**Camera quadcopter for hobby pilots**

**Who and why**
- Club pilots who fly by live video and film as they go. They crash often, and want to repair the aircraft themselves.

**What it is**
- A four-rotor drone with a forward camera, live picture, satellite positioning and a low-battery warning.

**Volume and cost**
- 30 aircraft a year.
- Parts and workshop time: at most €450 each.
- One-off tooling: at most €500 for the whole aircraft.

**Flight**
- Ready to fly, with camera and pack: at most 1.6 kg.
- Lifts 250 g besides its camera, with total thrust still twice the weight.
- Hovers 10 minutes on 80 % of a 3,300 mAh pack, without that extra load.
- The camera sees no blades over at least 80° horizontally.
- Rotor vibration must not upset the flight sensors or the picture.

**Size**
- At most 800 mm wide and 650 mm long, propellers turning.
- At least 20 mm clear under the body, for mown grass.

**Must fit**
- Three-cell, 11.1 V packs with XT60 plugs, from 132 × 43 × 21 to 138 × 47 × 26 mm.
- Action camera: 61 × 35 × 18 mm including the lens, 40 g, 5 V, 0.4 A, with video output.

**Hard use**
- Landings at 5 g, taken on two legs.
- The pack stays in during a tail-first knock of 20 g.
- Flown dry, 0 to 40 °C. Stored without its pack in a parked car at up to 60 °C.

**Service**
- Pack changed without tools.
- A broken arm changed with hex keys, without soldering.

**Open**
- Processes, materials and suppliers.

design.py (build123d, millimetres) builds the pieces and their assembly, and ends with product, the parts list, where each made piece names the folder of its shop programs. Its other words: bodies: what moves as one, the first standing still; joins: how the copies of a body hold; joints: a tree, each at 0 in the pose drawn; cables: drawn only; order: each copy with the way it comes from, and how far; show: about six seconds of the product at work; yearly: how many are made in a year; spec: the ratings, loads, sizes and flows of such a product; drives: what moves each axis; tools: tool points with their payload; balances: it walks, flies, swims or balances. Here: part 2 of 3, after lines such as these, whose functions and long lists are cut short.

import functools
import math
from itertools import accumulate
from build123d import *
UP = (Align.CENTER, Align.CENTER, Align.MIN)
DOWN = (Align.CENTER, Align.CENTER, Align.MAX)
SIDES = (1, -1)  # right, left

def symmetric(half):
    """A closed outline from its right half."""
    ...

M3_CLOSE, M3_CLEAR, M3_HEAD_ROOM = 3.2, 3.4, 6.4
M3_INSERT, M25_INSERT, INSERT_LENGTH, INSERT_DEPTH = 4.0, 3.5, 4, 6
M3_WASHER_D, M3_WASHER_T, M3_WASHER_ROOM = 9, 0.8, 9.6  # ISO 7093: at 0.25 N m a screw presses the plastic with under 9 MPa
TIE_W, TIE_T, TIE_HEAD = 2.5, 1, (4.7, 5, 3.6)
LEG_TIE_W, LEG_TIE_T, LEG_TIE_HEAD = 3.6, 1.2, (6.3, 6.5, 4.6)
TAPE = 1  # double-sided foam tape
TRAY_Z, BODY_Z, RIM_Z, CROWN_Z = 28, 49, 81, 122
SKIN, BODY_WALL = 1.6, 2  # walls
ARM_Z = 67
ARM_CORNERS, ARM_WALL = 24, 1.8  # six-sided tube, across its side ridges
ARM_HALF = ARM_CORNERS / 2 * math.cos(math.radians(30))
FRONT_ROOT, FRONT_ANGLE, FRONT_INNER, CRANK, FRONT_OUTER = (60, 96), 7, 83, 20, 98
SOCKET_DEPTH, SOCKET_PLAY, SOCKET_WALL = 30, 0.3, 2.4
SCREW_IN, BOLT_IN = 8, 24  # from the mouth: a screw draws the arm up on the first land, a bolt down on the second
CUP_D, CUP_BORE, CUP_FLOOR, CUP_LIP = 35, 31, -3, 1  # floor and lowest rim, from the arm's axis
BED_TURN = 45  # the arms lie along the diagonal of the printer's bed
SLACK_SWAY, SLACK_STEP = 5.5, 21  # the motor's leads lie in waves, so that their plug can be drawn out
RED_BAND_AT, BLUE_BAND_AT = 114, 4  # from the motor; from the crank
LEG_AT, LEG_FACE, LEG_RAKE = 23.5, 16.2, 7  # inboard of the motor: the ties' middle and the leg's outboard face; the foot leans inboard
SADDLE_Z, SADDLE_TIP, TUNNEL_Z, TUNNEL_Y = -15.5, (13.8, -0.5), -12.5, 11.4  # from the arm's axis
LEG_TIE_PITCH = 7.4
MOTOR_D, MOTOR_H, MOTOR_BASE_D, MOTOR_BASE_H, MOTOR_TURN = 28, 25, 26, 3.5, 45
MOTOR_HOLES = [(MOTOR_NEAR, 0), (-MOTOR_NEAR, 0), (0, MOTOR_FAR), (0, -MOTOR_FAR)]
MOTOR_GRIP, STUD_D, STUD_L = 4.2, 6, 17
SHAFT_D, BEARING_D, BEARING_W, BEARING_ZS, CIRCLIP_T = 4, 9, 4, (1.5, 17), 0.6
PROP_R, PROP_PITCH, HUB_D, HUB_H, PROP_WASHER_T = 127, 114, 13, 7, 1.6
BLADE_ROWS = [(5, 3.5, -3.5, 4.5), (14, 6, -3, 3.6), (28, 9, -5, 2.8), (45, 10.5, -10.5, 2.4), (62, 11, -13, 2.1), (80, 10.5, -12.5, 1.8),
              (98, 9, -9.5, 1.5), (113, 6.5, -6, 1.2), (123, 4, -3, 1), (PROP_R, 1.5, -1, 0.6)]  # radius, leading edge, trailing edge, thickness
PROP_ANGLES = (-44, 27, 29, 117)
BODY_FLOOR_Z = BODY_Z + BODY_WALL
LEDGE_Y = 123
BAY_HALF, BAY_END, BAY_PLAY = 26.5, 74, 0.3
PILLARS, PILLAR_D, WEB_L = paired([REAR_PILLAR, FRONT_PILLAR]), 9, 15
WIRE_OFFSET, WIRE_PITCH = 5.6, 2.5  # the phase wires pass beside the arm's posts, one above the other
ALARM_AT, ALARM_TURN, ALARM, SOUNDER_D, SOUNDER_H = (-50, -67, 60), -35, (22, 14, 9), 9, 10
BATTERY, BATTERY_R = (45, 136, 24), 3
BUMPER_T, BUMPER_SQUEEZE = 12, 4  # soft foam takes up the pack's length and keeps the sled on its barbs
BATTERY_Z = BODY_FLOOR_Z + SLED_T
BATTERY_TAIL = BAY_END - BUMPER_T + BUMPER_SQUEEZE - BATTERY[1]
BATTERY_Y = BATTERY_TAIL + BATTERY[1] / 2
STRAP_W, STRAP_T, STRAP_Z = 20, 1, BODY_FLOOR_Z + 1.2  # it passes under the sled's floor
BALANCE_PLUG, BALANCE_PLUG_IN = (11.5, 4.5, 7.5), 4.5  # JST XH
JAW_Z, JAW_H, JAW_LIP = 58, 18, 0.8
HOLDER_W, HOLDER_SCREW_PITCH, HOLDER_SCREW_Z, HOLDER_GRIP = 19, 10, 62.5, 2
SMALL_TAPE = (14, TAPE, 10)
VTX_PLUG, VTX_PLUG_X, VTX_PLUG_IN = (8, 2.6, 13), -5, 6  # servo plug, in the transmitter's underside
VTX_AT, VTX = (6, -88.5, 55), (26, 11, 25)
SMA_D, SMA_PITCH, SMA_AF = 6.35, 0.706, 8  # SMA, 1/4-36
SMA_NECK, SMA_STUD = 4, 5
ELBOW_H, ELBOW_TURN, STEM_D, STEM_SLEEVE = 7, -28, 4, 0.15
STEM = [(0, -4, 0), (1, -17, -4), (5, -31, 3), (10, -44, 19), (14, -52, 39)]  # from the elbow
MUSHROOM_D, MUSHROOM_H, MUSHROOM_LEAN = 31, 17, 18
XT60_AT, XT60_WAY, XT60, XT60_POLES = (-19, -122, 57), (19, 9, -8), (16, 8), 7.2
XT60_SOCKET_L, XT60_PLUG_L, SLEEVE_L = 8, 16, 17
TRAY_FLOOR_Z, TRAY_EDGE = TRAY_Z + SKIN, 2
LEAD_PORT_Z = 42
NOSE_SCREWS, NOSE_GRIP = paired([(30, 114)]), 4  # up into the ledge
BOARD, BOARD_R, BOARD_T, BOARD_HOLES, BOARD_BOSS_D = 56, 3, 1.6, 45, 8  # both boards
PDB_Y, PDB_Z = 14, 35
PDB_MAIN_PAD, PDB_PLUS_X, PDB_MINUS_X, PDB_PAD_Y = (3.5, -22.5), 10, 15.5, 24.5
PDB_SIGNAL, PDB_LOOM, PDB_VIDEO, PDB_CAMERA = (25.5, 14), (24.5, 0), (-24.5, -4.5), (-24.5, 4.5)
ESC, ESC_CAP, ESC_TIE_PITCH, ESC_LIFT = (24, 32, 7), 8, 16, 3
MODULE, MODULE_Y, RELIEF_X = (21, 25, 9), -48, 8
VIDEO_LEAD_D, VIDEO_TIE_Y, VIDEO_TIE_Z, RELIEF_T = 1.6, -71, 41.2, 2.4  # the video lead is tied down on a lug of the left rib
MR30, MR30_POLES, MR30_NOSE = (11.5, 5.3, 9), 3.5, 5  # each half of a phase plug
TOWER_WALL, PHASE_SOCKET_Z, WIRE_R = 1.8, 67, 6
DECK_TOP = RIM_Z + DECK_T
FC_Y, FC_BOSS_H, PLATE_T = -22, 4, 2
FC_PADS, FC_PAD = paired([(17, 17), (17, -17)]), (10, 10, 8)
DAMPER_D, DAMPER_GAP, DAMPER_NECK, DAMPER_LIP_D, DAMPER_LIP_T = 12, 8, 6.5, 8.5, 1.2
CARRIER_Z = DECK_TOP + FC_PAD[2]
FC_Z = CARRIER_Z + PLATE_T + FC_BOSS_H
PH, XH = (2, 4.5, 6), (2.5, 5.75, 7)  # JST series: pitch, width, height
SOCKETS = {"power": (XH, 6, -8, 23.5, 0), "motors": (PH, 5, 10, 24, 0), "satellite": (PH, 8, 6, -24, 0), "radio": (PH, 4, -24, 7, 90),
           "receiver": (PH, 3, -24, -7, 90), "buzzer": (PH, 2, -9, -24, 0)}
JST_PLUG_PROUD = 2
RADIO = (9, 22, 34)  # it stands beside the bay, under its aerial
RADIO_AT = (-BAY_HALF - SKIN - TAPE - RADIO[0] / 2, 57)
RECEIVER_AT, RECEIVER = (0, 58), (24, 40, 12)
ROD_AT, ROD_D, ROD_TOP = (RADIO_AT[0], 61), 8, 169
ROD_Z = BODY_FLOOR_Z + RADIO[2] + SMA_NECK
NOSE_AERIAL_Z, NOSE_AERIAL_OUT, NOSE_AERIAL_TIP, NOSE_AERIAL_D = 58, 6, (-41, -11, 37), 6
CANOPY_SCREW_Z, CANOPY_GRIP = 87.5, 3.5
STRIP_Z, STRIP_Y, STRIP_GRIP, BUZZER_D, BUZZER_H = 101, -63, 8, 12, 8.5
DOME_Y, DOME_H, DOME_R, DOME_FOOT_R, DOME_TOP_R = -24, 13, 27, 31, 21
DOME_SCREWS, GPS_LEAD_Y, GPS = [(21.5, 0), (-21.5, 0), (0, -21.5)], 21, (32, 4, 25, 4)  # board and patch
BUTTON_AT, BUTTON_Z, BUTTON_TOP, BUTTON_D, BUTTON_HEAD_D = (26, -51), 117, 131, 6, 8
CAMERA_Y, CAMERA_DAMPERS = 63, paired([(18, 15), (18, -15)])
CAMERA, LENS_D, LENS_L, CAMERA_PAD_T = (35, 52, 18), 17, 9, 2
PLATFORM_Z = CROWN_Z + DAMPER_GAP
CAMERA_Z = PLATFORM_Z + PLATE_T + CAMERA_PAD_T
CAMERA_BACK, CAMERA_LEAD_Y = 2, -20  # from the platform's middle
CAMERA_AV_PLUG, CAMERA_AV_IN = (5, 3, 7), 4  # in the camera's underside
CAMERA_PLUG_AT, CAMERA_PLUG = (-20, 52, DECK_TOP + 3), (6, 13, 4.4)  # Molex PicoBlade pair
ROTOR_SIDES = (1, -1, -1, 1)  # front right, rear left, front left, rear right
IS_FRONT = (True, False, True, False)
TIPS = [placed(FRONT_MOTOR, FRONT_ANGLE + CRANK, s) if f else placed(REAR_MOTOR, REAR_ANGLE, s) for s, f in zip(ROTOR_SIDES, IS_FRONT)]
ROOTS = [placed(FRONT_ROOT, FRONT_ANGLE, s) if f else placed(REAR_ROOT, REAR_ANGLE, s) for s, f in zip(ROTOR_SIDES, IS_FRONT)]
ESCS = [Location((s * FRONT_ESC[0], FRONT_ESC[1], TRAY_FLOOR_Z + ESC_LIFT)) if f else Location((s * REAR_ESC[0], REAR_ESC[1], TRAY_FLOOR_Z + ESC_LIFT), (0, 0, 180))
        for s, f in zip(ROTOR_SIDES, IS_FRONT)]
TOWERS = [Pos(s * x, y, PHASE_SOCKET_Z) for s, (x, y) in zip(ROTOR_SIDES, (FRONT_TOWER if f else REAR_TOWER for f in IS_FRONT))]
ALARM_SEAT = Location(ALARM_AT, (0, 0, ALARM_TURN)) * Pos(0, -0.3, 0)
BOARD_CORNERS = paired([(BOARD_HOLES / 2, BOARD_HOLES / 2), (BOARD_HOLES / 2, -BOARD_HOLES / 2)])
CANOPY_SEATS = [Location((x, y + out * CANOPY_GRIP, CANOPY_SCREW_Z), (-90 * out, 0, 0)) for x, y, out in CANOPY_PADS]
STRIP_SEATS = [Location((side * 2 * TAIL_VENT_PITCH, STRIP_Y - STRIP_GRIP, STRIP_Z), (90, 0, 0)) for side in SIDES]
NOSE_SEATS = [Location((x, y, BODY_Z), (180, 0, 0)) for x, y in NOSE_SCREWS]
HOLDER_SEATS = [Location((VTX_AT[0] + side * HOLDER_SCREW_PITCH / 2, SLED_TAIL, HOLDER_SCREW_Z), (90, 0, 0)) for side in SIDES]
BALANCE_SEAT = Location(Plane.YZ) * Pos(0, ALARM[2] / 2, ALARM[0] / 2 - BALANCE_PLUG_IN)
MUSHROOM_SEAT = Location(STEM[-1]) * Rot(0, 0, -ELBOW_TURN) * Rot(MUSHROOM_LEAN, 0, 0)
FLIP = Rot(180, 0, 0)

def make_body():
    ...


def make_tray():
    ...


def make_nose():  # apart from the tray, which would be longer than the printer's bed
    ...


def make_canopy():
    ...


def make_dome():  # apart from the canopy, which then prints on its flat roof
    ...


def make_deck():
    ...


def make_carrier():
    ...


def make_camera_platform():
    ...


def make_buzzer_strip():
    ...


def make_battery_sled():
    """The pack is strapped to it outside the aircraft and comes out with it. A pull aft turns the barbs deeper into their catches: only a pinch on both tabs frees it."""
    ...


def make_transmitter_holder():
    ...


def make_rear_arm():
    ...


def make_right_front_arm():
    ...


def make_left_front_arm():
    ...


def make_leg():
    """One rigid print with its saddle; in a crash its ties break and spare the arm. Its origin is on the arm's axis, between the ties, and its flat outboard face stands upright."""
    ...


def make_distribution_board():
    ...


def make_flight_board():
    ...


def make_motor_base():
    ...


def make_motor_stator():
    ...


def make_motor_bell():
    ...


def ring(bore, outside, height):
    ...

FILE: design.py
def propeller(hand):
    """hand 1 turns anticlockwise from above."""
    with BuildPart(mode=Mode.PRIVATE) as blade:
        for r, lead, trail, thick in BLADE_ROWS:
            slope = min(PROP_PITCH / (2 * math.pi * r), 0.5)
            chord, mid = lead - trail, (lead + trail) / 2
            spots = [(0.5, 0), (0.38, 0.5), (0.15, 0.75), (-0.2, 0.55), (-0.5, 0.05), (-0.5, -0.1), (-0.2, -0.05), (0.15, -0.22), (0.4, -0.25)]  # the airfoil
            points = [(hand * (mid + a * chord), HUB_H / 2 - thick / 4 + a * chord * slope + b * thick) for a, b in spots]
            with BuildSketch(Plane.YZ.offset(r)):
                with BuildLine():
                    Spline(*points[5:], *points[:5])
                    Line(points[4], points[5])
                make_face()
        loft()
    with BuildPart() as prop:
        Cylinder(HUB_D / 2, HUB_H, align=UP)
        with PolarLocations(0, 2):
            add(blade.part)
        Cylinder(STUD_D / 2 + 0.05, HUB_H, align=UP, mode=Mode.SUBTRACT)
    return prop.part


def block(size, radius, along=Axis.Z):
    """A cased or sleeved unit, standing on z = 0."""
    with BuildPart() as part:
        Box(*size, align=UP)
        if radius:
            fillet(part.edges().filter_by(along), radius)
    return part.part


def make_speed_controller():
    with BuildPart() as esc:
        Box(*ESC, align=UP)
        fillet(esc.edges().filter_by(Axis.Y), 1.5)
        with Locations(Location((0, -ESC[1] / 2 - ESC_CAP / 2 + 1, ESC_CAP / 2), (0, 90, 0))):  # input capacitor
            Cylinder(ESC_CAP / 2, 11)
    return esc.part


def keyed(size, start, length, grow=0):
    """A plug's section along z, keyed by two bevels at one end."""
    w, h, bevel = size[0] / 2 + grow, size[1] / 2 + grow, 0.3 * size[1]
    with BuildPart(mode=Mode.PRIVATE) as part:
        with BuildSketch(Plane.XY.offset(start)):
            Polygon((-w, -h), (w - bevel, -h), (w, bevel - h), (w, h - bevel), (w - bevel, h), (-w, h), align=None)
        extrude(amount=length)
    return part.part


def make_phase_socket():
    with BuildPart() as socket:
        add(keyed(MR30, 0, MR30[2]))
        add(keyed(MR30, MR30[2] - MR30_NOSE - 0.5, MR30[2], -0.72), mode=Mode.SUBTRACT)  # a friction fit
    return socket.part


def make_phase_plug():
    with BuildPart() as plug:
        add(keyed(MR30, 0, MR30[2]))
        add(keyed(MR30, -MR30_NOSE, MR30_NOSE, -0.7))
    return plug.part


def small_plug(size):
    with BuildPart() as plug:
        add(keyed(size, 0, size[2]))
    return plug.part


def make_battery_strap():
    height = BATTERY_Z + BATTERY[2] - STRAP_Z
    with BuildPart() as strap:
        with BuildSketch(Plane.XZ):
            with Locations((0, height / 2)):
                RectangleRounded(BATTERY[0] + 2 * STRAP_T, height + 2 * STRAP_T, BATTERY_R + STRAP_T)
                RectangleRounded(BATTERY[0], height, BATTERY_R, mode=Mode.SUBTRACT)
            with Locations((BATTERY[0] / 2 + STRAP_T, height - BATTERY_R)):  # its ends overlap at the side
                Rectangle(STRAP_T, 14, align=(Align.MIN, Align.MAX))
        extrude(amount=STRAP_W / 2, both=True)
    return strap.part


def make_cell_alarm():
    with BuildPart() as alarm:
        Box(*ALARM, align=UP)
        fillet(alarm.edges().filter_by(Axis.X), 1.5)
        with Locations(BALANCE_SEAT):  # socket for the pack's balance lead
            add(keyed(BALANCE_PLUG, 0, BALANCE_PLUG[2], -0.02), mode=Mode.SUBTRACT)
    return alarm.part


def make_camera_plug():
    with BuildPart() as plug:
        Box(*CAMERA_PLUG)
        with Locations(Rot(90, 0, 0)):
            Cylinder(0.9, CAMERA_PLUG[1], mode=Mode.SUBTRACT)
    return plug.part


def make_data_radio():
    with BuildPart() as radio:
        Box(*RADIO, align=UP)
        fillet(radio.edges().filter_by(Axis.Z), 1.5)
        with Locations((0, ROD_AT[1] - RADIO_AT[1], RADIO[2])):
            Cylinder(4, SMA_NECK, align=UP)
            Cylinder(SMA_D / 2, SMA_NECK + SMA_STUD, align=UP)
    return radio.part


def make_satellite_board():
    with BuildPart() as gps:
        Box(GPS[0], GPS[0], GPS[1], align=UP)
        fillet(gps.edges().filter_by(Axis.Z), 3)
        with Locations((0, 0, GPS[1])):  # ceramic patch
            Box(GPS[2], GPS[2], GPS[3], align=UP)
    return gps.part


def make_camera():
    w, length, h = CAMERA
    with BuildPart() as camera:
        Box(*CAMERA, align=UP)
        fillet(camera.edges(), 2.5)
        with BuildSketch(Plane.XY.offset(h / 2 - 0.3)):  # seam between the shells
            Rectangle(w + 2, length + 2)
            RectangleRounded(w - 1, length - 1, 2, mode=Mode.SUBTRACT)
        extrude(amount=0.6, mode=Mode.SUBTRACT)
        with Locations(Location((0, length / 2 - 2, h / 2), (-90, 0, 0))):
            Cylinder(LENS_D / 2 - 1.5, 5, align=UP)
        with Locations(Location((0, length / 2 + LENS_L, h / 2), (-90, 0, 0))):
            Cylinder(LENS_D / 2, LENS_L - 3, align=DOWN)
            Cone(3.5, LENS_D / 2 - 1.5, 1.5, align=DOWN, mode=Mode.SUBTRACT)
        with Locations((-8, -length / 2, h / 2 + 3)):  # USB socket
            Box(8, 8, 3.5, mode=Mode.SUBTRACT)
        with Locations((0, CAMERA_LEAD_Y + CAMERA_BACK, 0)):  # socket for supply and video
            add(keyed(CAMERA_AV_PLUG, 0, CAMERA_AV_IN, -0.02), mode=Mode.SUBTRACT)
        with Locations((6, -length / 2, h / 2 + 3)):  # card slot
            Box(12, 6, 1.2, mode=Mode.SUBTRACT)
        with Locations(*[(0, y, h) for y in (5, 12, 19)]):  # buttons
            Cylinder(2.5, 0.6)
    return camera.part


def make_camera_heat_sink():
    with BuildPart() as sink:
        with BuildSketch():
            Circle(9.5)
        extrude(amount=0.6)
        with Locations((0, 0, 0.6)):
            Box(20, 4.5, 0.8, mode=Mode.SUBTRACT)
    return sink.part


def make_damper():
    """A hollow rubber ball between two plates; z = 0 is the top of the lower one."""
    neck, lip = DAMPER_NECK / 2, DAMPER_LIP_D / 2
    with BuildPart() as damper:
        with BuildSketch(Plane.XZ):
            with BuildLine():
                low = [(lip, 0), (neck, 0), (neck, -PLATE_T), (lip, -PLATE_T), (lip - 0.8, -PLATE_T - DAMPER_LIP_T), (2, -PLATE_T - DAMPER_LIP_T), (2, 1)]
                Polyline(*low)
                Polyline(*[(r, DAMPER_GAP - z) for r, z in low])
                ThreePointArc((lip, 0), (DAMPER_D / 2, DAMPER_GAP / 2), (lip, DAMPER_GAP))
                ThreePointArc((2, 1), (DAMPER_D / 2 - 1.5, DAMPER_GAP / 2), (2, DAMPER_GAP - 1))
            make_face()
        revolve(axis=Axis.Z)
    return damper.part


def make_video_transmitter():
    with BuildPart() as vtx:
        with BuildSketch():
            SlotOverall(*VTX[:2])
        extrude(amount=VTX[2])
        fillet(vtx.edges().group_by(Axis.Z)[0] + vtx.edges().group_by(Axis.Z)[-1], 2.5)
        Cylinder(4.2, VTX[2] + SMA_NECK, align=UP)
        Cylinder(SMA_D / 2, VTX[2] + SMA_NECK + SMA_STUD, align=UP)
        with Locations((VTX_PLUG_X, 0, 0)):  # socket for supply and video
            add(keyed(VTX_PLUG, 0, VTX_PLUG_IN, -0.02), mode=Mode.SUBTRACT)
    return vtx.part


def make_aerial_elbow():
    with BuildPart() as elbow:
        with BuildSketch(Plane.XY.offset(-ELBOW_H)):
            RegularPolygon(SMA_AF / 2, 6, major_radius=False)
            Circle(SMA_D / 2, mode=Mode.SUBTRACT)
        extrude(amount=SMA_STUD)
        with Locations((0, 0, SMA_STUD - ELBOW_H)):
            Box(7, -2 * STEM[0][1], 5, align=UP)
    return elbow.part


def stem_length(start, end, d):
    with BuildPart() as stem:
        with BuildLine(mode=Mode.PRIVATE) as line:
            Spline(*STEM, tangents=((0, -1, 0), Plane(MUSHROOM_SEAT).z_dir))
        path = line.edge().trim(start, end)
        with BuildSketch(Plane(path @ 0, z_dir=path % 0)):
            Circle(d / 2)
        sweep(path=path)
    return stem.part


def make_aerial_sleeve():
    return stem_length(0, STEM_SLEEVE, STEM_D + 1)


def make_aerial_stem():
    return stem_length(STEM_SLEEVE, 1, STEM_D)


def make_aerial_cap():
    with BuildPart() as cap:
        Cylinder(MUSHROOM_D / 2, MUSHROOM_H, align=UP)
        fillet(cap.edges().group_by(Axis.Z)[-1], 7)
        fillet(cap.edges().group_by(Axis.Z)[0], 5)
    return cap.part


def make_rod_aerial():
    length = ROD_TOP - ROD_Z
    with BuildPart() as rod:
        Cylinder(ROD_D / 2, length - 35, align=UP)
        with Locations((0, 0, length - 35)):
            Cone(ROD_D / 2, ROD_D / 2 - 0.6, 35, align=UP)
        fillet(rod.edges().group_by(Axis.Z)[-1], 2.5)
        Cylinder(SMA_D / 2, SMA_STUD + 1, align=UP, mode=Mode.SUBTRACT)
    return rod.part


def make_nose_aerial():
    """Its origin is on the ledge's face; the rod leans from a knuckle."""
    knuckle, tip = Vector(0, NOSE_AERIAL_OUT, 0), Vector(NOSE_AERIAL_TIP)
    with BuildPart() as aerial:
        with Locations(Rot(-90, 0, 0)):
            Cylinder(NOSE_AERIAL_D / 2, 5, align=DOWN)
            Cylinder(4, 2, align=UP)
            Cylinder(NOSE_AERIAL_D / 2, NOSE_AERIAL_OUT, align=UP)
        with Locations(knuckle):
            Sphere(3.8)
        with Locations(Plane(knuckle, z_dir=tip)):
            Cylinder(2.5, tip.length, align=UP)
        with Locations(knuckle + tip):
            Sphere(3.6)
    return aerial.part


def make_arming_button():
    with BuildPart() as button:
        Cylinder(BUTTON_D / 2, 5, align=DOWN)
        Cylinder(BUTTON_HEAD_D / 2, 5, align=UP)
        Cylinder(BUTTON_D / 2, BUTTON_TOP - BUTTON_Z, align=UP)
        with Locations((0, 0, BUTTON_TOP - BUTTON_Z)):
            Cylinder(BUTTON_HEAD_D / 2, 3, align=DOWN)
    return button.part


def sounder(d, height):
    with BuildPart() as buzzer:
        Cylinder(d / 2, height, align=UP)
        with Locations((0, 0, height)):
            Cylinder(1, 2, mode=Mode.SUBTRACT)
    return buzzer.part


def make_xt60_socket():
    with BuildPart() as socket:
        add(keyed(XT60, 0, XT60_SOCKET_L))
        add(keyed(XT60, XT60_SOCKET_L, 7.5, -1))
    return socket.part


def make_xt60_plug():
    with BuildPart() as plug:
        add(keyed(XT60, 0, XT60_PLUG_L))
        add(keyed(XT60, 0, 8, -1.02), mode=Mode.SUBTRACT)  # a friction fit
    return plug.part


def jst_socket(name):
    (pitch, width, height), ways = SOCKETS[name][:2]
    with BuildPart() as socket:
        Box((ways + 1) * pitch, width, height, align=UP)
        with Locations((0, 0, 1.5)):
            Box((ways + 1) * pitch - 1, width - 1, height, align=UP, mode=Mode.SUBTRACT)
        with Locations((0, width / 2, 2.5)):  # key
            Box((ways - 1) * pitch, 1, height, align=UP, mode=Mode.SUBTRACT)
    return socket.part


def jst_plug(name):
    (pitch, width, height), ways = SOCKETS[name][:2]
    with BuildPart() as plug:
        with Locations((0, 0, 1.5)):
            Box((ways + 1) * pitch - 0.96, width - 1, height + JST_PLUG_PROUD - 1.5, align=UP)  # a friction lock
        with Locations((0, width / 2 - 0.5, 3)):  # key
            Box((ways - 1) * pitch - 0.2, 1, height + JST_PLUG_PROUD - 3, align=UP)
    return plug.part


def cable_tie(loop, head, turn=0, width=TIE_W, thick=TIE_T, lock_size=TIE_HEAD):
    """Drawn tight round the outline loop (y, z), with its head at head and its tail cut off."""
    with BuildPart() as tie:
        with BuildSketch(Plane.YZ):
            inside = Polygon(*loop, align=None)
            offset(amount=thick)
            add(inside, mode=Mode.SUBTRACT)
        extrude(amount=width / 2, both=True)
        with BuildPart() as lock:
            with Locations(Location((0, *head), (turn, 0, 0))):
                Box(*lock_size, align=DOWN)
            fillet(lock.edges(), 0.8)
    return tie.part


def make_arm_band():
    return cable_tie(symmetric([(ARM_CORNERS / 4, -ARM_HALF), (ARM_CORNERS / 2, 0), (ARM_CORNERS / 4, ARM_HALF)]), (0, -ARM_HALF - 0.2))


def make_leg_tie():
    return cable_tie(symmetric([(TUNNEL_Y, TUNNEL_Z), SADDLE_TIP, (ARM_CORNERS / 4, ARM_HALF)]), (-TUNNEL_Y - 0.5, TUNNEL_Z + 1.5), -79, LEG_TIE_W, LEG_TIE_T, LEG_TIE_HEAD)


def make_controller_tie():
    return cable_tie(symmetric([(ESC[0] / 2, -SKIN - ESC_LIFT), (ESC[0] / 2, ESC[2])]), (0, ESC[2] + 0.2), 180)


def make_lead_tie():
    return cable_tie(symmetric([(RELIEF_T / 2, -3), (RELIEF_T / 2, VIDEO_LEAD_D)]), (0, VIDEO_LEAD_D + 0.2), 180)


# ======================================================================== standard parts
def screw(d, length, head_d, head_h, key):
    with BuildPart() as part:
        Cylinder(head_d / 2, head_h, align=UP)
        fillet(part.edges().group_by(Axis.Z)[-1], head_h * 0.8)
        Cylinder(d / 2, length, align=DOWN)
        chamfer(part.edges().group_by(Axis.Z)[0], d * 0.12)
        with BuildSketch(Plane.XY.offset(head_h)):
            RegularPolygon(key / 2, 6, major_radius=False)
        extrude(amount=-head_h * 0.6, mode=Mode.SUBTRACT)
    return part.part


def m3_button(length):
    return screw(3, length, 5.7, 1.65, 2)


def nut(d, flats, height, collar=0):
    with BuildPart() as part:
        with BuildSketch():
            RegularPolygon(flats / 2, 6, major_radius=False)
        extrude(amount=height)
        if collar:  # the nylon insert
            with Locations((0, 0, height)):
                Cone(flats * 0.47, flats * 0.4, collar, align=UP)
        Cylinder(d / 2, height + collar, align=UP, mode=Mode.SUBTRACT)
    return part.part


def insert(d, outside):
    with BuildPart() as part:
        Cylinder(outside / 2, INSERT_LENGTH, align=DOWN)
        Cylinder(d / 2, INSERT_LENGTH, align=DOWN, mode=Mode.SUBTRACT)
    return part.part


# ======================================================================== places
MOTORS = [tip * Pos(0, 0, CUP_FLOOR) * Rot(0, 0, MOTOR_TURN) for tip in TIPS]
HUBS = [Location(motor.position + Vector(0, 0, MOTOR_H), (0, 0, angle)) for motor, angle in zip(MOTORS, PROP_ANGLES)]
ARM_PLACES = [tip * Rot(0, 0, -BED_TURN) for tip in TIPS]
MOTOR_SEATS = [motor * Pos(x, y, -MOTOR_GRIP) * FLIP for motor in MOTORS for x, y in MOTOR_HOLES]
BOLT_SEATS = [root * Pos(-BOLT_IN, 0, ARM_HALF) for root in ROOTS]
SCREW_SEATS = [root * Pos(-SCREW_IN, 0, RIM_Z - ARM_Z) for root in ROOTS]
SADDLES = [tip * Pos(-LEG_AT, 0, 0) for tip in TIPS]
FC = Pos(0, FC_Y, FC_Z)
PDB = Pos(0, PDB_Y, PDB_Z)
FC_SOCKETS = {name: FC * Location((x, y, BOARD_T), (0, 0, turn)) for name, (_, _, x, y, turn) in SOCKETS.items()}
DOME = Pos(0, DOME_Y, CROWN_Z)
STRIP = Location((0, STRIP_Y, STRIP_Z), (-90, 0, 0))
ELBOW = Pos(*VTX_AT) * Location((0, 0, VTX[2] + SMA_NECK + ELBOW_H), (0, 0, ELBOW_TURN))
VIDEO_PLUG = Pos(*VTX_AT) * Pos(VTX_PLUG_X, 0, VTX_PLUG_IN - VTX_PLUG[2])
AV_PLUG = Pos(0, CAMERA_Y + CAMERA_LEAD_Y, CAMERA_Z + CAMERA_AV_IN - CAMERA_AV_PLUG[2])
CELL_ALARM = ALARM_SEAT * Pos(0, -TAPE - ALARM[1] / 2, 0)
MAIN_PLUG = Plane(XT60_AT, x_dir=(-XT60_WAY[1], XT60_WAY[0], 0), z_dir=XT60_WAY).location

if __name__ == "__main__":
    rear_arm, leg, leg_tie, band, damper = make_rear_arm(), make_leg(), make_leg_tie(), make_arm_band(), make_damper()
    base, stator, bell = make_motor_base(), make_motor_stator(), make_motor_bell()
    outer_ring, inner_ring, circlip = ring(5.7, BEARING_D, BEARING_W), ring(SHAFT_D, 5.6, BEARING_W), ring(SHAFT_D - 0.8, 7, CIRCLIP_T)
    normal, pusher, esc, esc_tie = propeller(1), propeller(-1), make_speed_controller(), make_controller_tie()
    m3x6, m3x8, m3x16, m3x25, m25x8 = m3_button(6), m3_button(8), m3_button(16), m3_button(25), screw(2.5, 8, 4.7, 1.4, 1.5)
    m3_lock, m6_lock, m3_insert, m25_insert = nut(3, 5.5, 2.4, 1.6), nut(6, 10, 5.2, 1.8), insert(3, M3_INSERT), insert(2.5, M25_INSERT)
    prop_washer, sleeve, tape = ring(6.4, 12, PROP_WASHER_T), ring(3.6, 5.6, SLEEVE_L), block((19, 22, TAPE), 0)
    phase_socket, phase_plug, m3_washer, gyro_pad = make_phase_socket(), make_phase_plug(), ring(M3_CLOSE, M3_WASHER_D, M3_WASHER_T), block(FC_PAD, 0)
    assembly = Compound(children=[
        Location() * make_body(),  # Body-1
        Location() * make_tray(),  # Tray-1
        Location() * make_nose(),  # Nose-1
        Location() * make_canopy(),  # Canopy-1
        DOME * make_dome(),  # Dome-1
        Location() * make_deck(),  # Deck-1
        Location() * make_battery_sled(),  # Battery sled-1
        Location() * make_transmitter_holder(),  # Transmitter holder-1
        Pos(0, FC_Y, CARRIER_Z) * make_carrier(),  # Carrier-1
        Pos(0, CAMERA_Y, PLATFORM_Z) * make_camera_platform(),  # Camera platform-1
        STRIP * make_buzzer_strip(),  # Buzzer strip-1
        ARM_PLACES[0] * make_right_front_arm(),  # Right front arm-1
        ARM_PLACES[2] * make_left_front_arm(),  # Left front arm-1
        *[place * rear_arm for place in ARM_PLACES[1::2]],  # Rear arm
        *[place * Rot(0, LEG_RAKE, 0) * leg for place in SADDLES],  # Leg
        *[place * Pos(k * LEG_TIE_PITCH / 2, 0, 0) * Rot(0, 0, 90 - 90 * side) * leg_tie for place, side in zip(SADDLES, ROTOR_SIDES) for k in SIDES],  # Leg tie
        *[tip * Pos(-RED_BAND_AT, 0, 0) * band for tip in TIPS[1::2]],  # Red band
        *[root * Pos(FRONT_INNER - BLUE_BAND_AT, 0, 0) * band for root in ROOTS[::2]],  # Blue band
        *[seat * Pos(0, 0, M3_WASHER_T) * m3x25 for seat in BOLT_SEATS],  # Arm bolt
        *[seat * Pos(0, 0, M3_WASHER_T) * m3x8 for seat in SCREW_SEATS],  # Arm screw
        *[seat * m3_washer for seats in zip(BOLT_SEATS, SCREW_SEATS) for seat in seats],  # Arm washer
        *[place * base for place in MOTORS],  # Motor base
        *[place * stator for place in MOTORS],  # Motor stator
        *[place * bell for place in MOTORS],  # Motor bell
        *[place * Pos(0, 0, z) * outer_ring for place in MOTORS for z in BEARING_ZS],  # Motor bearing outer ring
        *[place * Pos(0, 0, z) * inner_ring for place in MOTORS for z in BEARING_ZS],  # Motor bearing inner ring
        *[place * Pos(0, 0, BEARING_ZS[0] - CIRCLIP_T) * circlip for place in MOTORS],  # Motor circlip
        *[seat * m3_washer for seat in MOTOR_SEATS],  # Motor washer
        *[seat * Pos(0, 0, M3_WASHER_T) * m3x8 for seat in MOTOR_SEATS],  # Motor screw
        *[tower * phase_socket for tower in TOWERS],  # Phase socket
        *[tower * Pos(0, 0, MR30[2]) * phase_plug for tower in TOWERS],  # Phase plug
        *[place * normal for place in HUBS[:2]],  # Propeller
        *[place * pusher for place in HUBS[2:]],  # Pusher propeller
        *[place * Pos(0, 0, HUB_H) * prop_washer for place in HUBS],  # Propeller washer
        *[place * Pos(0, 0, HUB_H + PROP_WASHER_T) * m6_lock for place in HUBS],  # Propeller nut
        *[place * esc for place in ESCS],  # Speed controller
        *[place * Pos(0, k * ESC_TIE_PITCH / 2, 0) * Rot(0, 0, 90) * esc_tie for place in ESCS for k in SIDES],  # Controller tie
        Location((-RELIEF_X, VIDEO_TIE_Y, VIDEO_TIE_Z), (0, 0, 90)) * make_lead_tie(),  # Lead tie-1
        PDB * make_distribution_board(),  # Distribution board-1
        FC * make_flight_board(),  # Flight board-1
        *[board * Pos(x, y, 0) * m3_insert for board in (PDB, FC) for x, y in BOARD_CORNERS],  # Insert
        *[Pos(x, y, BODY_Z) * FLIP * m3_insert for x, y in PILLARS],  # Insert
        *[Pos(x, y, RIM_Z) * m3_insert for x, y in PILLARS],  # Insert
        *[seat * m3_insert for seat in NOSE_SEATS + HOLDER_SEATS],  # Insert
        *[root * Pos(-BOLT_IN, 0, -ARM_HALF) * m3_insert for root in ROOTS],  # Insert
        *[root * Pos(-SCREW_IN, 0, ARM_HALF) * m3_insert for root in ROOTS],  # Insert
        *[seat * Pos(0, 0, HOLDER_GRIP) * m3x6 for seat in HOLDER_SEATS],  # Holder screw
        *[board * Pos(x, y, BOARD_T) * m3x6 for board in (PDB, FC) for x, y in BOARD_CORNERS],  # Board screw
        *[Pos(x, y, BODY_Z - 3) * FLIP * m3x8 for x, y in PILLARS],  # Tray screw
        *[Pos(x, y, DECK_TOP) * m3x6 for x, y in PILLARS],  # Deck screw
        *[seat * Pos(0, 0, NOSE_GRIP) * m3x8 for seat in NOSE_SEATS],  # Nose screw
        *[seat * Pos(0, 0, -CANOPY_GRIP) * m25_insert for seat in CANOPY_SEATS],  # Small insert
        *[DOME * Pos(x, y, 0) * FLIP * m25_insert for x, y in DOME_SCREWS],  # Small insert
        *[seat * m25x8 for seat in CANOPY_SEATS],  # Canopy screw
        *[DOME * Pos(x, y, -SKIN) * FLIP * m25x8 for x, y in DOME_SCREWS],  # Dome screw
        *[seat * m3x16 for seat in STRIP_SEATS],  # Strip screw
        *[seat * Pos(0, 0, -STRIP_GRIP - PLATE_T - 1) * FLIP * m3_lock for seat in STRIP_SEATS],  # Strip nut
        STRIP * Pos(0, 0, PLATE_T + 2) * FLIP * sounder(BUZZER_D, BUZZER_H),  # Buzzer-1
        Pos(*BUTTON_AT, BUTTON_Z) * make_arming_button(),  # Arming button-1
        *[Pos(x, FC_Y + y, DECK_TOP) * gyro_pad for x, y in FC_PADS],  # Carrier pad
        *[Pos(x, CAMERA_Y + y, CROWN_Z) * damper for x, y in CAMERA_DAMPERS],  # Damper
        FC_SOCKETS["power"] * jst_socket("power"),  # Six-way socket-1
        FC_SOCKETS["power"] * jst_plug("power"),  # Six-way plug-1
        FC_SOCKETS["motors"] * jst_socket("motors"),  # Five-way socket-1
        FC_SOCKETS["motors"] * jst_plug("motors"),  # Five-way plug-1
        FC_SOCKETS["satellite"] * jst_socket("satellite"),  # Eight-way socket-1
        FC_SOCKETS["satellite"] * jst_plug("satellite"),  # Eight-way plug-1
        FC_SOCKETS["radio"] * jst_socket("radio"),  # Four-way socket-1
        FC_SOCKETS["radio"] * jst_plug("radio"),  # Four-way plug-1
        FC_SOCKETS["receiver"] * jst_socket("receiver"),  # Three-way socket-1
        FC_SOCKETS["receiver"] * jst_plug("receiver"),  # Three-way plug-1
        FC_SOCKETS["buzzer"] * jst_socket("buzzer"),  # Two-way socket-1
        FC_SOCKETS["buzzer"] * jst_plug("buzzer"),  # Two-way plug-1
        *[place * tape for place in (Pos(0, MODULE_Y, TRAY_FLOOR_Z), Location((-BAY_HALF - SKIN, RADIO_AT[1], ARM_Z), (0, -90, 0)), Pos(*RECEIVER_AT, DECK_TOP), DOME)],  # Foam tape
        Pos(0, MODULE_Y, TRAY_FLOOR_Z + TAPE) * block(MODULE, 2, Axis.Y),  # Power module-1
        Pos(*RADIO_AT, BODY_FLOOR_Z) * make_data_radio(),  # Data radio-1
        Pos(*RECEIVER_AT, DECK_TOP + TAPE) * block(RECEIVER, 2),  # Receiver-1
        DOME * Pos(0, 0, TAPE) * make_satellite_board(),  # Satellite board-1
        Pos(0, CAMERA_Y, PLATFORM_Z + PLATE_T) * block((25, 30, CAMERA_PAD_T), 2),  # Camera pad-1
        Pos(0, CAMERA_Y - CAMERA_BACK, CAMERA_Z) * make_camera(),  # Camera-1
        Pos(0, CAMERA_Y - 12, CAMERA_Z + CAMERA[2]) * make_camera_heat_sink(),  # Camera heat sink-1
        Pos(*CAMERA_PLUG_AT) * make_camera_plug(),  # Camera plug-1
        AV_PLUG * small_plug(CAMERA_AV_PLUG),  # Camera socket plug-1
        Pos(0, BATTERY_Y, STRAP_Z) * make_battery_strap(),  # Battery strap-1
        Pos(0, BAY_END - BUMPER_T / 2, BATTERY_Z + 2) * block((BATTERY[0] - 7, BUMPER_T, BATTERY[2] - 4), 0),  # Battery bumper-1
        Pos(0, BATTERY_Y, BATTERY_Z) * block(BATTERY, BATTERY_R, Axis.Y),  # Battery-1

        ALARM_SEAT * Pos(0, -TAPE / 2, 0) * block(SMALL_TAPE, 0),  # Alarm tape-1
        CELL_ALARM * make_cell_alarm(),  # Cell alarm-1
        CELL_ALARM * Pos(0, 1, ALARM[2]) * sounder(SOUNDER_D, SOUNDER_H),  # Alarm sounder-1
        CELL_ALARM * BALANCE_SEAT * small_plug(BALANCE_PLUG),  # Balance plug-1
        MAIN_PLUG * make_xt60_socket(),  # Battery socket-1
        *[MAIN_PLUG * Pos(side * XT60_POLES / 2, 0, -SLEEVE_L) * sleeve for side in SIDES],  # Socket sleeve
        MAIN_PLUG * Pos(0, 0, XT60_SOCKET_L) * make_xt60_plug(),  # Battery plug-1
        Pos(*VTX_AT) * make_video_transmitter(),  # Video transmitter-1
        Pos(VTX_AT[0], VTX_AT[1] + (VTX[1] + TAPE) / 2, JAW_Z + JAW_H - SMALL_TAPE[2]) * block(SMALL_TAPE, 0),  # Transmitter tape-1
        VIDEO_PLUG * small_plug(VTX_PLUG),  # Transmitter plug-1
        ELBOW * make_aerial_elbow(),  # Aerial elbow-1
        ELBOW * make_aerial_sleeve(),  # Aerial sleeve-1
        ELBOW * make_aerial_stem(),  # Aerial stem-1
        ELBOW * MUSHROOM_SEAT * make_aerial_cap(),  # Aerial cap-1
        Pos(*ROD_AT, ROD_Z) * make_rod_aerial(),  # Rod aerial-1
        Pos(0, LEDGE_Y, NOSE_AERIAL_Z) * make_nose_aerial(),  # Nose aerial-1
    ])


# ======================================================================== product
def printed(folder, colour):
    return {"folder": folder, "material": "PETG", "finish": colour}


WHITE, BLUE = "white plastic", "#1238b8 plastic"
MOTOR = "brushless outrunner motor 2212, 920 KV, 15 A, M6 stud"
MUSHROOM = "5.8 GHz circular mushroom aerial with SMA elbow"
CAMERA_UNIT = "1080p action camera 61 x 35 x 18, 5 V 0.4 A, video out"
BATTERY_SOCKET = "XT60 socket 60 A with heat-shrink sleeves"
ALARM_UNIT = "lithium cell alarm for the balance lead, 2 to 4 cells, sleeved, with sounder"
WASHER = {"bought": "large or penny washer ISO7093 M3, 9 x 0.8, zinc steel", "material": "steel", "finish": "zinc steel", "grams": 0.35}
WORDS = {2: "Two", 3: "Three", 4: "Four", 5: "Five", 6: "Six", 8: "Eight"}
TIE = {"bought": "cable tie 2.5 x 140, nylon, 80 N", "material": "pa66", "grams": 0.3, "flexible": True}


def bought(name, material, finish, grams, **more):
    return {"bought": name, "material": material, "finish": finish, "grams": grams, **more}


def thread(male, d, pitch, start, end):
    return {"male": male, "d": d, "pitch": pitch, "from": list(start), "to": list(end)}


PIECES = {
    "Body": printed("body", BLUE),
    "Tray": printed("tray", WHITE),
    "Nose": printed("nose", WHITE),
    "Canopy": printed("canopy", WHITE),
    "Dome": printed("dome", WHITE),
    "Deck": printed("deck", WHITE),
    "Battery sled": printed("battery_sled", BLUE),
    "Transmitter holder": printed("transmitter_holder", WHITE),
    "Carrier": printed("carrier", WHITE),
    "Camera platform": printed("camera_platform", "#e4f0f4 plastic"),
    "Buzzer strip": printed("buzzer_strip", WHITE),
    "Right front arm": printed("right_front_arm", WHITE),
    "Left front arm": printed("left_front_arm", WHITE),
    "Rear arm": printed("rear_arm", WHITE),
    "Leg": printed("leg", BLUE),
    "Distribution board": {"folder": "distribution_board", "material": "FR4", "finish": "black"},
    "Flight board": {"folder": "flight_board", "material": "FR4", "finish": "green"},
    "Motor base": bought(MOTOR, "aluminium 7075", "black anodised", 6, threads=[thread(False, 3, 0.5, (x, y, 0), (x, y, MOTOR_BASE_H)) for x, y in MOTOR_HOLES]),
    "Motor stator": bought(MOTOR, "copper on silicon steel", "copper", 21),
    "Motor bell": bought(MOTOR, "aluminium and steel", "black anodised", 23, threads=[thread(True, STUD_D, 1, (0, 0, MOTOR_H), (0, 0, MOTOR_H + STUD_L))]),
    "Motor bearing outer ring": bought(MOTOR, "bearing steel 100Cr6", "steel", 0.7),
    "Motor bearing inner ring": bought(MOTOR, "bearing steel 100Cr6", "steel", 0.3),
    "Motor circlip": bought(MOTOR, "spring steel", "blackened steel", 0.1),
    "Propeller": bought("propeller 10 x 4.5 inch, anticlockwise, bore 6", "PA6-GF30", "#55566a plastic", 10),
    "Pusher propeller": bought("propeller 10 x 4.5 inch, clockwise, bore 6", "PA6-GF30", "#55566a plastic", 10),
    "Speed controller": bought("brushless speed controller 30 A, 2 to 4 cells, sleeved, stops when its signal fails", "FR4", "red plastic", 25),
    "Phase socket": bought("MR30 socket, 3 poles, keyed, 30 A peak", "PA6", "#ecd050 plastic", 1.2),
    "Phase plug": bought("MR30 plug, 3 poles, keyed, 30 A peak", "PA6", "#ecd050 plastic", 1.2),
    "Power module": bought("power module 90 A with current sensor, 5.3 V 2.25 A out, sleeved", "FR4", "black plastic", 17),
    "Battery": bought("lithium polymer pack 3 cells, 11.1 V, 3300 mAh, 30 C, 136 x 45 x 24", "lithium polymer", "#20242c plastic", 278),
    "Battery socket": bought(BATTERY_SOCKET, "PA6", "#ecd050 plastic", 3.5),
    "Socket sleeve": bought(BATTERY_SOCKET, "polyolefin", "#2a9a86 plastic", 0.2),
    "Battery plug": bought("XT60 plug 60 A", "PA6", "#ecd050 plastic", 3.5),
    "Battery strap": bought("double-sided hook-and-loop strap 20 x 160 x 1", "pa66", "black rubber", 2, flexible=True),
    "Battery bumper": bought("self-adhesive soft polyurethane foam pad 38 x 20 x 12", "foam", "black rubber", 0.4),
    "Cell alarm": bought(ALARM_UNIT, "FR4", "#5f9bd0 plastic", 4),
    "Alarm sounder": bought(ALARM_UNIT, "PBT", "black plastic", 1),
    "Balance plug": bought("JST XH plug, 4 ways, 3 A, on the pack's balance lead", "PA66", "#eee8d8 plastic", 0.4),
    "Carrier pad": bought("double-sided soft open-cell polyurethane foam pad 10 x 10 x 8, 0.04 MPa", "foam", "dark grey rubber", 0.05),
    "Receiver": bought("radio control receiver 2.4 GHz, 6 channels, PPM, 5 V 0.1 A, U.FL aerial socket", "ABS", "black plastic", 12),
    "Data radio": bought("telemetry radio 433 MHz, 100 mW, 5 V 0.1 A", "FR4", "dark grey plastic", 14,
                         threads=[thread(True, SMA_D, SMA_PITCH, *((0, ROD_AT[1] - RADIO_AT[1], RADIO[2] + SMA_NECK + z) for z in (0, SMA_STUD)))]),
    "Satellite board": bought("GPS receiver with compass and ceramic patch, 5 V 0.06 A", "FR4", "#b89868 plastic", 17),
    "Buzzer": bought("active buzzer 12 mm, 5 V 0.03 A, with leads", "PBT", "black plastic", 2),
    "Arming button": bought("arming push button 6 mm, momentary, with leads", "ABS", "#26262e plastic", 2),
    "Camera": bought(CAMERA_UNIT, "ABS", "#2c2c32 plastic", 38),
    "Camera heat sink": bought(CAMERA_UNIT, "aluminium", "aluminium", 1),
    "Camera pad": bought("double-sided foam pad 30 x 25 x 2", "foam", "dark grey rubber", 0.5),
    "Foam tape": bought("double-sided foam tape 22 x 19 x 1", "foam", "dark grey rubber", 0.1),
    **{name: bought("double-sided foam tape 14 x 10 x 1", "foam", "dark grey rubber", 0.1) for name in ("Transmitter tape", "Alarm tape")},
    "Transmitter plug": bought("servo plug, 3 ways, keyed, gold contacts, 3 A", "PA66", "black plastic", 0.4),
    "Camera socket plug": bought("JST SH plug, 3 ways, keyed, 1 A", "PA66", "#eee8d8 plastic", 0.1),
    "Camera plug": bought("Molex PicoBlade wire-to-wire pair, 3 ways, keyed, 1 A", "PA66", "#eee8d8 plastic", 0.3),
    "Damper": bought("gimbal damper ball 12 mm for 6.5 mm holes", "silicone", "#7cc8dc rubber", 0.7),
    "Video transmitter": bought("video transmitter 5.8 GHz, 25 mW, 7 to 16 V 0.1 A, sleeved, SMA", "FR4", "#f04a14 plastic", 12,
                                threads=[thread(True, SMA_D, SMA_PITCH, (0, 0, VTX[2] + SMA_NECK), (0, 0, VTX[2] + SMA_NECK + SMA_STUD))]),
    "Aerial elbow": bought(MUSHROOM, "brass", "gold", 4, threads=[thread(False, SMA_D, SMA_PITCH, (0, 0, -ELBOW_H), (0, 0, SMA_STUD - ELBOW_H))]),
    "Aerial sleeve": bought(MUSHROOM, "polyolefin", "black plastic", 0.5),
    "Aerial stem": bought(MUSHROOM, "copper", "#b03424 plastic", 4),
    "Aerial cap": bought(MUSHROOM, "ABS", "black plastic", 5),
    "Rod aerial": bought("rod aerial 433 MHz, SMA", "TPE", "#2a2226 plastic", 7, threads=[thread(False, SMA_D, SMA_PITCH, (0, 0, 0), (0, 0, SMA_STUD + 1))]),
    "Nose aerial": bought("dipole aerial 2.4 GHz with knuckle, coaxial tail and U.FL plug", "ABS", "black plastic", 4),
    **{f"{WORDS[ways]}-way {half}": bought(f"JST {'XH' if series == XH else 'PH'} {half}, {ways} ways, {3 if series == XH else 2} A", "PA66", finish, round(0.1 * ways, 1))
       for series, ways, *_ in SOCKETS.values() for half, finish in (("socket", "white plastic"), ("plug", "#eee8d8 plastic"))},
    "Leg tie": {**TIE, "bought": "cable tie 3.6 x 140, nylon, 180 N", "grams": 0.6, "finish": "white plastic"},
    "Red band": {**TIE, "finish": "#d8402c plastic"},
    "Blue band": {**TIE, "finish": "#2a8cdc plastic"},
    "Controller tie": {**TIE, "finish": "black plastic"},
    "Lead tie": bought("nylon cable tie 2.5 wide, 80 N, drawn tight and cut short", "pa66", "black plastic", 0.1),
    "Arm bolt": {"bought": "ISO7380 M3x25"},
    "Arm screw": {"bought": "ISO7380 M3x8"},
    "Arm washer": WASHER,
    "Motor screw": {"bought": "ISO7380 M3x8"},
    "Motor washer": WASHER,
    "Holder screw": {"bought": "ISO7380 M3x6"},
    "Propeller washer": {"bought": "ISO7089 M6", "finish": "blackened steel"},
    "Propeller nut": {"bought": "ISO7040 M6", "finish": "blackened steel"},
    "Insert": {"bought": "INSERT M3x4"},
    "Small insert": {"bought": "INSERT M2.5x4"},
    "Board screw": {"bought": "ISO7380 M3x6"},
    "Deck screw": {"bought": "ISO7380 M3x6"},
    "Nose screw": {"bought": "ISO7380 M3x8"},
    "Tray screw": {"bought": "ISO7380 M3x8"},
    "Canopy screw": {"bought": "ISO7380 M2.5x8"},
    "Dome screw": {"bought": "ISO7380 M2.5x8"},
    "Strip screw": {"bought": "ISO7380 M3x16"},
    "Strip nut": {"bought": "ISO10511 M3"},
}


def copies(name, *numbers):
    return [f"{name}-{n}" for n in numbers]


def each(name, count):
    return copies(name, *range(1, count + 1))


def at(place, x=0, y=0, z=0):
    return [round(v, 2) for v in (place * Pos(x, y, z)).position]


def way(place, x=0, y=0, z=0):
    return [round(v, 4) for v in ((place * Pos(x, y, z)).position - place.position).normalized()]


ROTORS = (1, 2, 3, 4)
ARMS = ["Right front arm-1", "Rear arm-1", "Left front arm-1", "Rear arm-2"]
BANDS = ["Blue band-1", "Red band-1", "Blue band-2", "Red band-2"]
PROPELLERS = each("Propeller", 2) + each("Pusher propeller", 2)
FC_PLUGS = {name: f"{WORDS[ways]}-way %s-1" for name, (_, ways, *_) in SOCKETS.items()}
PDB_INSERTS, FC_INSERTS, TRAY_INSERTS, DECK_INSERTS, END_INSERTS, SOCKET_INSERTS, ARM_INSERTS = (each("Insert", 28)[k:k + 4] for k in range(0, 28, 4))
NOSE_INSERTS, SLED_INSERTS = END_INSERTS[:2], END_INSERTS[2:]
LUG_INSERTS, DOME_INSERTS = each("Small insert", 6)[:3], each("Small insert", 6)[3:]
TAPED = [("Tray-1", "Power module-1"), ("Body-1", "Data radio-1"), ("Deck-1", "Receiver-1"), ("Canopy-1", "Satellite board-1")]


def pair(name, n):
    return copies(name, 2 * n - 1, 2 * n)


def motor_still(n):
    return [f"Motor base-{n}", f"Motor stator-{n}", *pair("Motor bearing outer ring", n)]


def motor_turning(n):
    return [f"Motor bell-{n}", f"Motor circlip-{n}", *pair("Motor bearing inner ring", n)]


JOINS = [
    *[[copy, host, "press"] for some, host in ((PDB_INSERTS, "Tray-1"), (FC_INSERTS, "Carrier-1"), (TRAY_INSERTS + DECK_INSERTS + NOSE_INSERTS + SOCKET_INSERTS, "Body-1"),
                                               (LUG_INSERTS, "Deck-1"), (DOME_INSERTS, "Dome-1"), (SLED_INSERTS, "Battery sled-1"), *(([one], host) for one, host in zip(ARM_INSERTS, ARMS)))
      for copy in some],  # knurled and melted in
    *[[ball, plate, "snap"] for ball in each("Damper", 4) for plate in ("Canopy-1", "Camera platform-1")],  # pulled through
    *[[tie, held, "tie"] for n in ROTORS for tie in pair("Leg tie", n) for held in (ARMS[n - 1], f"Leg-{n}")],
    *[[tie, held, "tie"] for n in ROTORS for tie in pair("Controller tie", n) for held in ("Tray-1", f"Speed controller-{n}")],
    *[[band, arm_copy, "tie"] for band, arm_copy in zip(BANDS, ARMS)],
    *[[f"Foam tape-{n}", held, "glue"] for n, both in enumerate(TAPED, 1) for held in both],  # tapes and pads stick by themselves
    *[[pad, held, "glue"] for pad in each("Carrier pad", 4) for held in ("Deck-1", "Carrier-1")],
    ["Transmitter tape-1", "Transmitter holder-1", "glue"], ["Transmitter tape-1", "Video transmitter-1", "glue"],
    ["Alarm tape-1", "Body-1", "glue"], ["Alarm tape-1", "Cell alarm-1", "glue"], ["Alarm sounder-1", "Cell alarm-1", "solder"],
    *[[f"Phase socket-{n}", "Tray-1", "glue"] for n in ROTORS],  # epoxy
    ["Lead tie-1", "Tray-1", "tie"], ["Battery strap-1", "Battery sled-1", "tie"], ["Battery strap-1", "Battery-1", "tie"],
    *[[name % "socket", "Flight board-1", "solder"] for name in FC_PLUGS.values()],
    *[[name % "plug", name % "socket", "press"] for name in FC_PLUGS.values()],  # pushed in by hand, held by their friction ribs
    ["Camera pad-1", "Camera platform-1", "glue"], ["Camera pad-1", "Camera-1", "glue"],
    ["Battery bumper-1", "Body-1", "glue"],
    ["Buzzer-1", "Buzzer strip-1", "glue"], ["Arming button-1", "Canopy-1", "glue"], ["Nose aerial-1", "Body-1", "glue"],  # hot-melt
    ["Battery sled-1", "Body-1", "snap"], ["Video transmitter-1", "Transmitter holder-1", "snap"],
    # These are pushed in by hand, and held by their sprung contacts
    ["Battery plug-1", "Battery socket-1", "press"], *[[f"Phase plug-{n}", f"Phase socket-{n}", "press"] for n in ROTORS],
    ["Transmitter plug-1", "Video transmitter-1", "press"], ["Camera socket plug-1", "Camera-1", "press"], ["Balance plug-1", "Cell alarm-1", "press"],
]

X, Y, Z = (1, 0, 0), (0, 1, 0), (0, 0, 1)
AFT, BELOW = (0, -1, 0), (0, 0, -1)


def put(what, side=None, travel=20):
    step = {"put": [what] if isinstance(what, str) else list(what)}
    return {**step, "from": list(side), "travel": travel} if side else step


def tied(what):
    return {**put(what), "in_place": "tied"}


def group(name, *steps):
    return {"group": name, "steps": list(steps)}


def arm_steps(n):
    """The motor's leads are threaded through the arm and get their plug, which goes ahead of the arm through the socket's shoulder."""
    four = range(4 * n - 3, 4 * n + 1)
    return [
        group(f"arm {n}", put(ARMS[n - 1]), put(ARM_INSERTS[n - 1], Z), put(motor_still(n) + motor_turning(n), Z, 30), put(copies("Motor washer", *four), BELOW),
              put(copies("Motor screw", *four), BELOW), put(f"Leg-{n}", BELOW), tied(pair("Leg tie", n)), tied(BANDS[n - 1])),
        put(f"@arm {n}", way(ROOTS[n - 1], x=1), SOCKET_DEPTH + 10), put(pair("Arm washer", n), Z), put([f"Arm bolt-{n}", f"Arm screw-{n}"], Z, 45)]


ORDER = [
    put("Body-1"), put(DECK_INSERTS + SOCKET_INSERTS, Z, 35), put(TRAY_INSERTS + NOSE_INSERTS, BELOW), put("Battery bumper-1", Z, 40), put("Nose aerial-1", Y),
    put("Alarm tape-1", way(ALARM_SEAT, y=-1)), put(["Cell alarm-1", "Alarm sounder-1"], way(ALARM_SEAT, y=-1)),
    group("radio", put("Data radio-1"), put("Foam tape-2", X)), put("@radio", Z, 40),
    *[step for n in ROTORS for step in arm_steps(n)],
    # Board, module, controllers and phase sockets are soldered together on the bench, and go into the tray as one harness.
    group("tray", put("Tray-1"), put(PDB_INSERTS, Z, 50), put("Foam tape-1", Z, 50),
          put(["Distribution board-1", "Power module-1", *each("Speed controller", 4), *each("Phase socket", 4)], Z, 50),
          put(copies("Board screw", 1, 2, 3, 4), Z, 50), tied([*each("Controller tie", 8), "Lead tie-1"])),
    put("@tray", BELOW, 40), put(each("Tray screw", 4), BELOW, 30), put(each("Phase plug", 4), Z, 12), put("Nose-1", BELOW, 30), put(each("Nose screw", 2), BELOW, 30),
    group("flight board", put("Flight board-1"), put([name % "socket" for name in FC_PLUGS.values()], Z)),
    group("carrier", put("Carrier-1"), put(FC_INSERTS, Z), put("@flight board", Z), put(copies("Board screw", 5, 6, 7, 8), Z)),
    group("deck", put("Deck-1"), put(LUG_INSERTS[0], Y), put(LUG_INSERTS[1:], AFT), put(each("Carrier pad", 4), Z), put("@carrier", Z), put("Foam tape-3", Z), put("Receiver-1", Z)),
    put("@deck", Z), put(each("Deck screw", 4), Z, 30), put([name % "plug" for name in FC_PLUGS.values()], Z), put("Camera plug-1", Z),
    group("dome", put("Dome-1"), put(DOME_INSERTS, BELOW)),
    group("buzzer", put("Buzzer strip-1"), put("Buzzer-1", Y)),
    group("camera", put(["Camera-1", "Camera heat sink-1"]), put("Camera socket plug-1", BELOW)),
    group("canopy", put("Canopy-1"), put("Foam tape-4", Z), put("Satellite board-1", Z), put("@dome", Z), put(each("Dome screw", 3), BELOW, 50),
          {"put": ["@buzzer"], "path": [[0, 12, 0], [0, 0, -40]]}, put(each("Strip screw", 2), AFT, 30), {"put": each("Strip nut", 2), "path": [[0, 10, 0], [0, 0, -40]]},
          put("Arming button-1", Z), put(each("Damper", 4), Z), put("Camera platform-1", Z), put("Camera pad-1", Z), put("@camera", Z)),
    put("@canopy", Z, 50), put("Canopy screw-1", Y), put(copies("Canopy screw", 2, 3), AFT), put("Rod aerial-1", Z, 50),
    group("sled", put("Battery sled-1"), put(SLED_INSERTS, AFT), put("Transmitter holder-1", AFT), put(each("Holder screw", 2), AFT), put("Transmitter tape-1", AFT),
          put("Video transmitter-1", AFT), put(["Aerial elbow-1", "Aerial sleeve-1", "Aerial stem-1", "Aerial cap-1"], Z), put("Battery-1", Z, 30), tied("Battery strap-1")),
    put("@sled", AFT, 160), put("Transmitter plug-1", BELOW, 10), put("Balance plug-1", way(CELL_ALARM, x=1), 8),
    put(["Battery socket-1", *each("Socket sleeve", 2)], BELOW), put("Battery plug-1", way(MAIN_PLUG, z=1), 12),
    put(PROPELLERS, Z, 25), put(each("Propeller washer", 4), Z), put(each("Propeller nut", 4), Z),
]


def lead(d, colour, *stations):
    """A cable through (point, direction) stations; all of them lie on the frame."""
    return {"d": d, "finish": f"{colour} rubber", "through": [["frame", [round(v, 2) for v in point], [round(v, 4) for v in Vector(heading).normalized()]] for point, heading in stations]}


def ribbon(colours, step, *stations):
    """Thin cores side by side, one step apart."""
    return [lead(1, colour, *[(Vector(point) + Vector(step) * (k - (len(colours) - 1) / 2), heading) for point, heading in stations]) for k, colour in enumerate(colours)]


RED, BLACK, YELLOW = "#b83424", "black", "#e0c020"
PDB_TOP = PDB_Z + BOARD_T


def phase_wires(n, k):
    """Phase k of three: from speed controller n up its tower to the socket, and from the plug in a loop through shoulder and arm to the motor."""
    tip, root, side, front, colour = TIPS[n - 1], ROOTS[n - 1], ROTOR_SIDES[n - 1], IS_FRONT[n - 1], (RED, BLACK, YELLOW)[k]
    pole, level, outboard = side * k * MR30_POLES, WIRE_PITCH * k, way(root, x=1)
    start = at(ESCS[n - 1], pole if front else -pole, ESC[1] / 2, ESC[2] / 2 - 1)
    x, y, _ = at(TOWERS[n - 1], pole)
    low, top, beside = start[2], PHASE_SOCKET_Z + 2 * MR30[2], side * WIRE_OFFSET * (-1 if front else 1)
    waves = lambda place, first, count: [(at(place, first + j * SLACK_STEP, math.copysign(SLACK_SWAY, beside) * (-1) ** j, level), way(place, x=1)) for j in range(count)]
    if front:
        feed, run = [(start, Y), ((x, y, low + WIRE_R), Z)], [*waves(root, 6, 4), *waves(tip, 12 - FRONT_OUTER, 3)]
    else:  # back over the controller
        high = low + 2 * WIRE_R
        feed = [(start, AFT), ((start[0], start[1] - WIRE_R, low + WIRE_R), Z), ((*start[:2], high), Y), ((x, y - WIRE_R - 2, high), Y), ((x, y, high + WIRE_R + 2), Z)]
        run = waves(root, 6, 7)
    loop = [((x, y, top), Z), ((x, y - WIRE_R, top + WIRE_R), AFT), ((x, y - 2 * WIRE_R, top), BELOW), ((x, y - 2 * WIRE_R, ARM_Z + level + 8), BELOW)]
    return [lead(2, colour, *feed, ((x, y, PHASE_SOCKET_Z), Z)),
            lead(2, colour, *loop, (at(root, -SOCKET_DEPTH - 1, beside, level), outboard), (at(root, -SCREW_IN, beside, level), outboard), *run,
                 (at(tip, -20, side * k * 2.2, CUP_FLOOR + 2), way(tip, x=1)), (at(tip, -9, side * k * 2.1, CUP_FLOOR + 2.5), way(tip, x=1, z=0.3)))]


def controller_leads(n):
    """Plus, minus and signal between the distribution board and speed controller n."""
    side, ahead = ROTOR_SIDES[n - 1], 1 if IS_FRONT[n - 1] else -1
    x, y, z = at(ESCS[n - 1], 0, -ESC[1] / 2, ESC[2] / 2)
    heading = (0, ahead, 0)
    on_board = lambda across, along, lift: (side * across, PDB_Y + ahead * along, PDB_TOP + lift)
    rising, swerve = (0, ahead, 0.15), (side * 0.9, ahead, 0.15)
    minus = [(on_board(PDB_MINUS_X, PDB_PAD_Y, 1.2), swerve), (on_board(22.5, 32, 1), (side * 0.4, ahead, -0.3)), ((x + side * 7.5, y, z), heading)] if ahead > 0 else \
            [(on_board(PDB_MINUS_X, PDB_PAD_Y, 1.2), rising), ((x - side * 7.2, y, z + 1.5), heading)]  # plus and minus pass either side of the capacitor in front, both inboard of it at the rear
    return [lead(2.4, RED, (on_board(PDB_PLUS_X, PDB_PAD_Y, 1.2), rising), ((x - side * 10, y, z + 1.5), heading)), lead(2.4, BLACK, *minus),
            lead(1.4, "white", (on_board(*PDB_SIGNAL, 0.7), (side * 0.3, ahead, 0.15)), (on_board(27.5, 26, 0.7), heading), ((x + side * 10.5, y, z), heading))]


def plug_top(name, along=0):
    return (at(FC_SOCKETS[name], x=along, z=SOCKETS[name][0][2] + JST_PLUG_PROUD), Z)


def service_loop(name, along=0):
    """Up from a plug at the flight board's tail, forward, and back under the roof: slack to lift the canopy."""
    x, y, _ = plug_top(name, along)[0]
    return [plug_top(name, along), ((x, y + 5, 111), Y), ((x, -22, 111), Y), ((x, -18.3, 114.7), Z), ((x, -22, 118.4), AFT), ((x, -32, 118.4), AFT)]


def camera_plug_end(end):
    return (at(Pos(*CAMERA_PLUG_AT), y=end * CAMERA_PLUG[1] / 2), AFT)


def pole(side, z):
    return (at(MAIN_PLUG, side * XT60_POLES / 2, 0, z), way(MAIN_PLUG, z=1))


MODULE_Z, PLUG_END = TRAY_FLOOR_Z + TAPE + MODULE[2] / 2, XT60_SOCKET_L + XT60_PLUG_L
# Rails. Pack, 11.1 V, 99 A at most: battery - XT60 (the only hard stop: it cuts all drives) - power module - distribution board, 14 AWG, 60 A peak.
#   Each of the four speed controllers (30 A): plus and minus in 18 AWG from the board, 15 A peak; three phase wires over a keyed MR30 pair and through its arm to its motor. No brakes or encoders.
#   The main line has no fuse and the pack no cut-off, which would drop the aircraft; the flight board reads its voltage and warns by the buzzer,
#   and the alarm on the balance lead watches each cell.
#   Behind a 1.1 A resettable fuse on the distribution board: 11.1 V through a damped filter, 0.1 A, for the transmitter, and 5 V, 0.4 A, from a step-down converter for the camera.
# Control, 5.3 V, 2.25 A from the power module: six-way lead, with pack voltage and current, to the flight board, which makes its own 3.3 V and feeds
#   behind a 0.75 A resettable fuse, receiver, data radio, buzzer, and satellite board with compass, whose plug the arming button shares.
#   Its four motor signals pass over the distribution board to the controllers.
#   It is set to stop all motors at a switch on the receiver's sixth channel; each controller stops by itself when its signal fails.
# Air enters by the canopy's front vents, passes down the four wells and over both faces of each controller, and leaves by the tray's slots.
CABLES = [
    lead(3.4, RED, ((-16, BATTERY_TAIL, 73), AFT), ((-19, -81, 72), (-0.6, -1, -0.1)), ((-38, -95, 67), (-1, -0.9, -0.1)), ((-53, -119, 65), (0.05, -1, 0)), pole(-1, -SLEEVE_L), pole(-1, 0)),
    lead(3.4, BLACK, ((-11, BATTERY_TAIL, 69), AFT), ((-15, -83, 67), (-0.7, -1, -0.3)), ((-31, -97, 63), (-1, -0.9, 0.1)), ((-46, -112, 69), (-0.4, -1, -0.1)), pole(1, -SLEEVE_L), pole(1, 0)),
    lead(2.2, "#5a2a28", ((-20.5, BATTERY_TAIL, 69), AFT), ((-22.5, -80, 67.5), (-0.5, -1, -0.3)), ((-32, -87, 65), (-1, 0, -0.1)),
         (at(CELL_ALARM * BALANCE_SEAT, z=BALANCE_PLUG[2]), way(CELL_ALARM, x=-1))),
    lead(3.4, RED, pole(-1, PLUG_END), ((13, -100, 42), (-0.1, 1, 0)), ((4, -81, LEAD_PORT_Z), (-0.1, 1, 0)), ((3.5, MODULE_Y - MODULE[1] / 2, MODULE_Z), Y)),
    lead(3.4, BLACK, pole(1, PLUG_END), ((5, -97, 43), (-0.1, 1, -0.1)), ((-1, -81, LEAD_PORT_Z), (-0.1, 1, 0)), ((-3.5, MODULE_Y - MODULE[1] / 2, MODULE_Z), Y)),
    *[lead(3.4, colour, ((side * PDB_MAIN_PAD[0], MODULE_Y + MODULE[1] / 2, MODULE_Z), Y), ((side * PDB_MAIN_PAD[0], PDB_Y - BOARD / 2, PDB_TOP + 1.8), Y),
           ((side * PDB_MAIN_PAD[0], PDB_Y + PDB_MAIN_PAD[1], PDB_TOP + 1.7), Y)) for side, colour in zip(SIDES, (RED, BLACK))],
    *[wire for n in ROTORS for wire in controller_leads(n)],
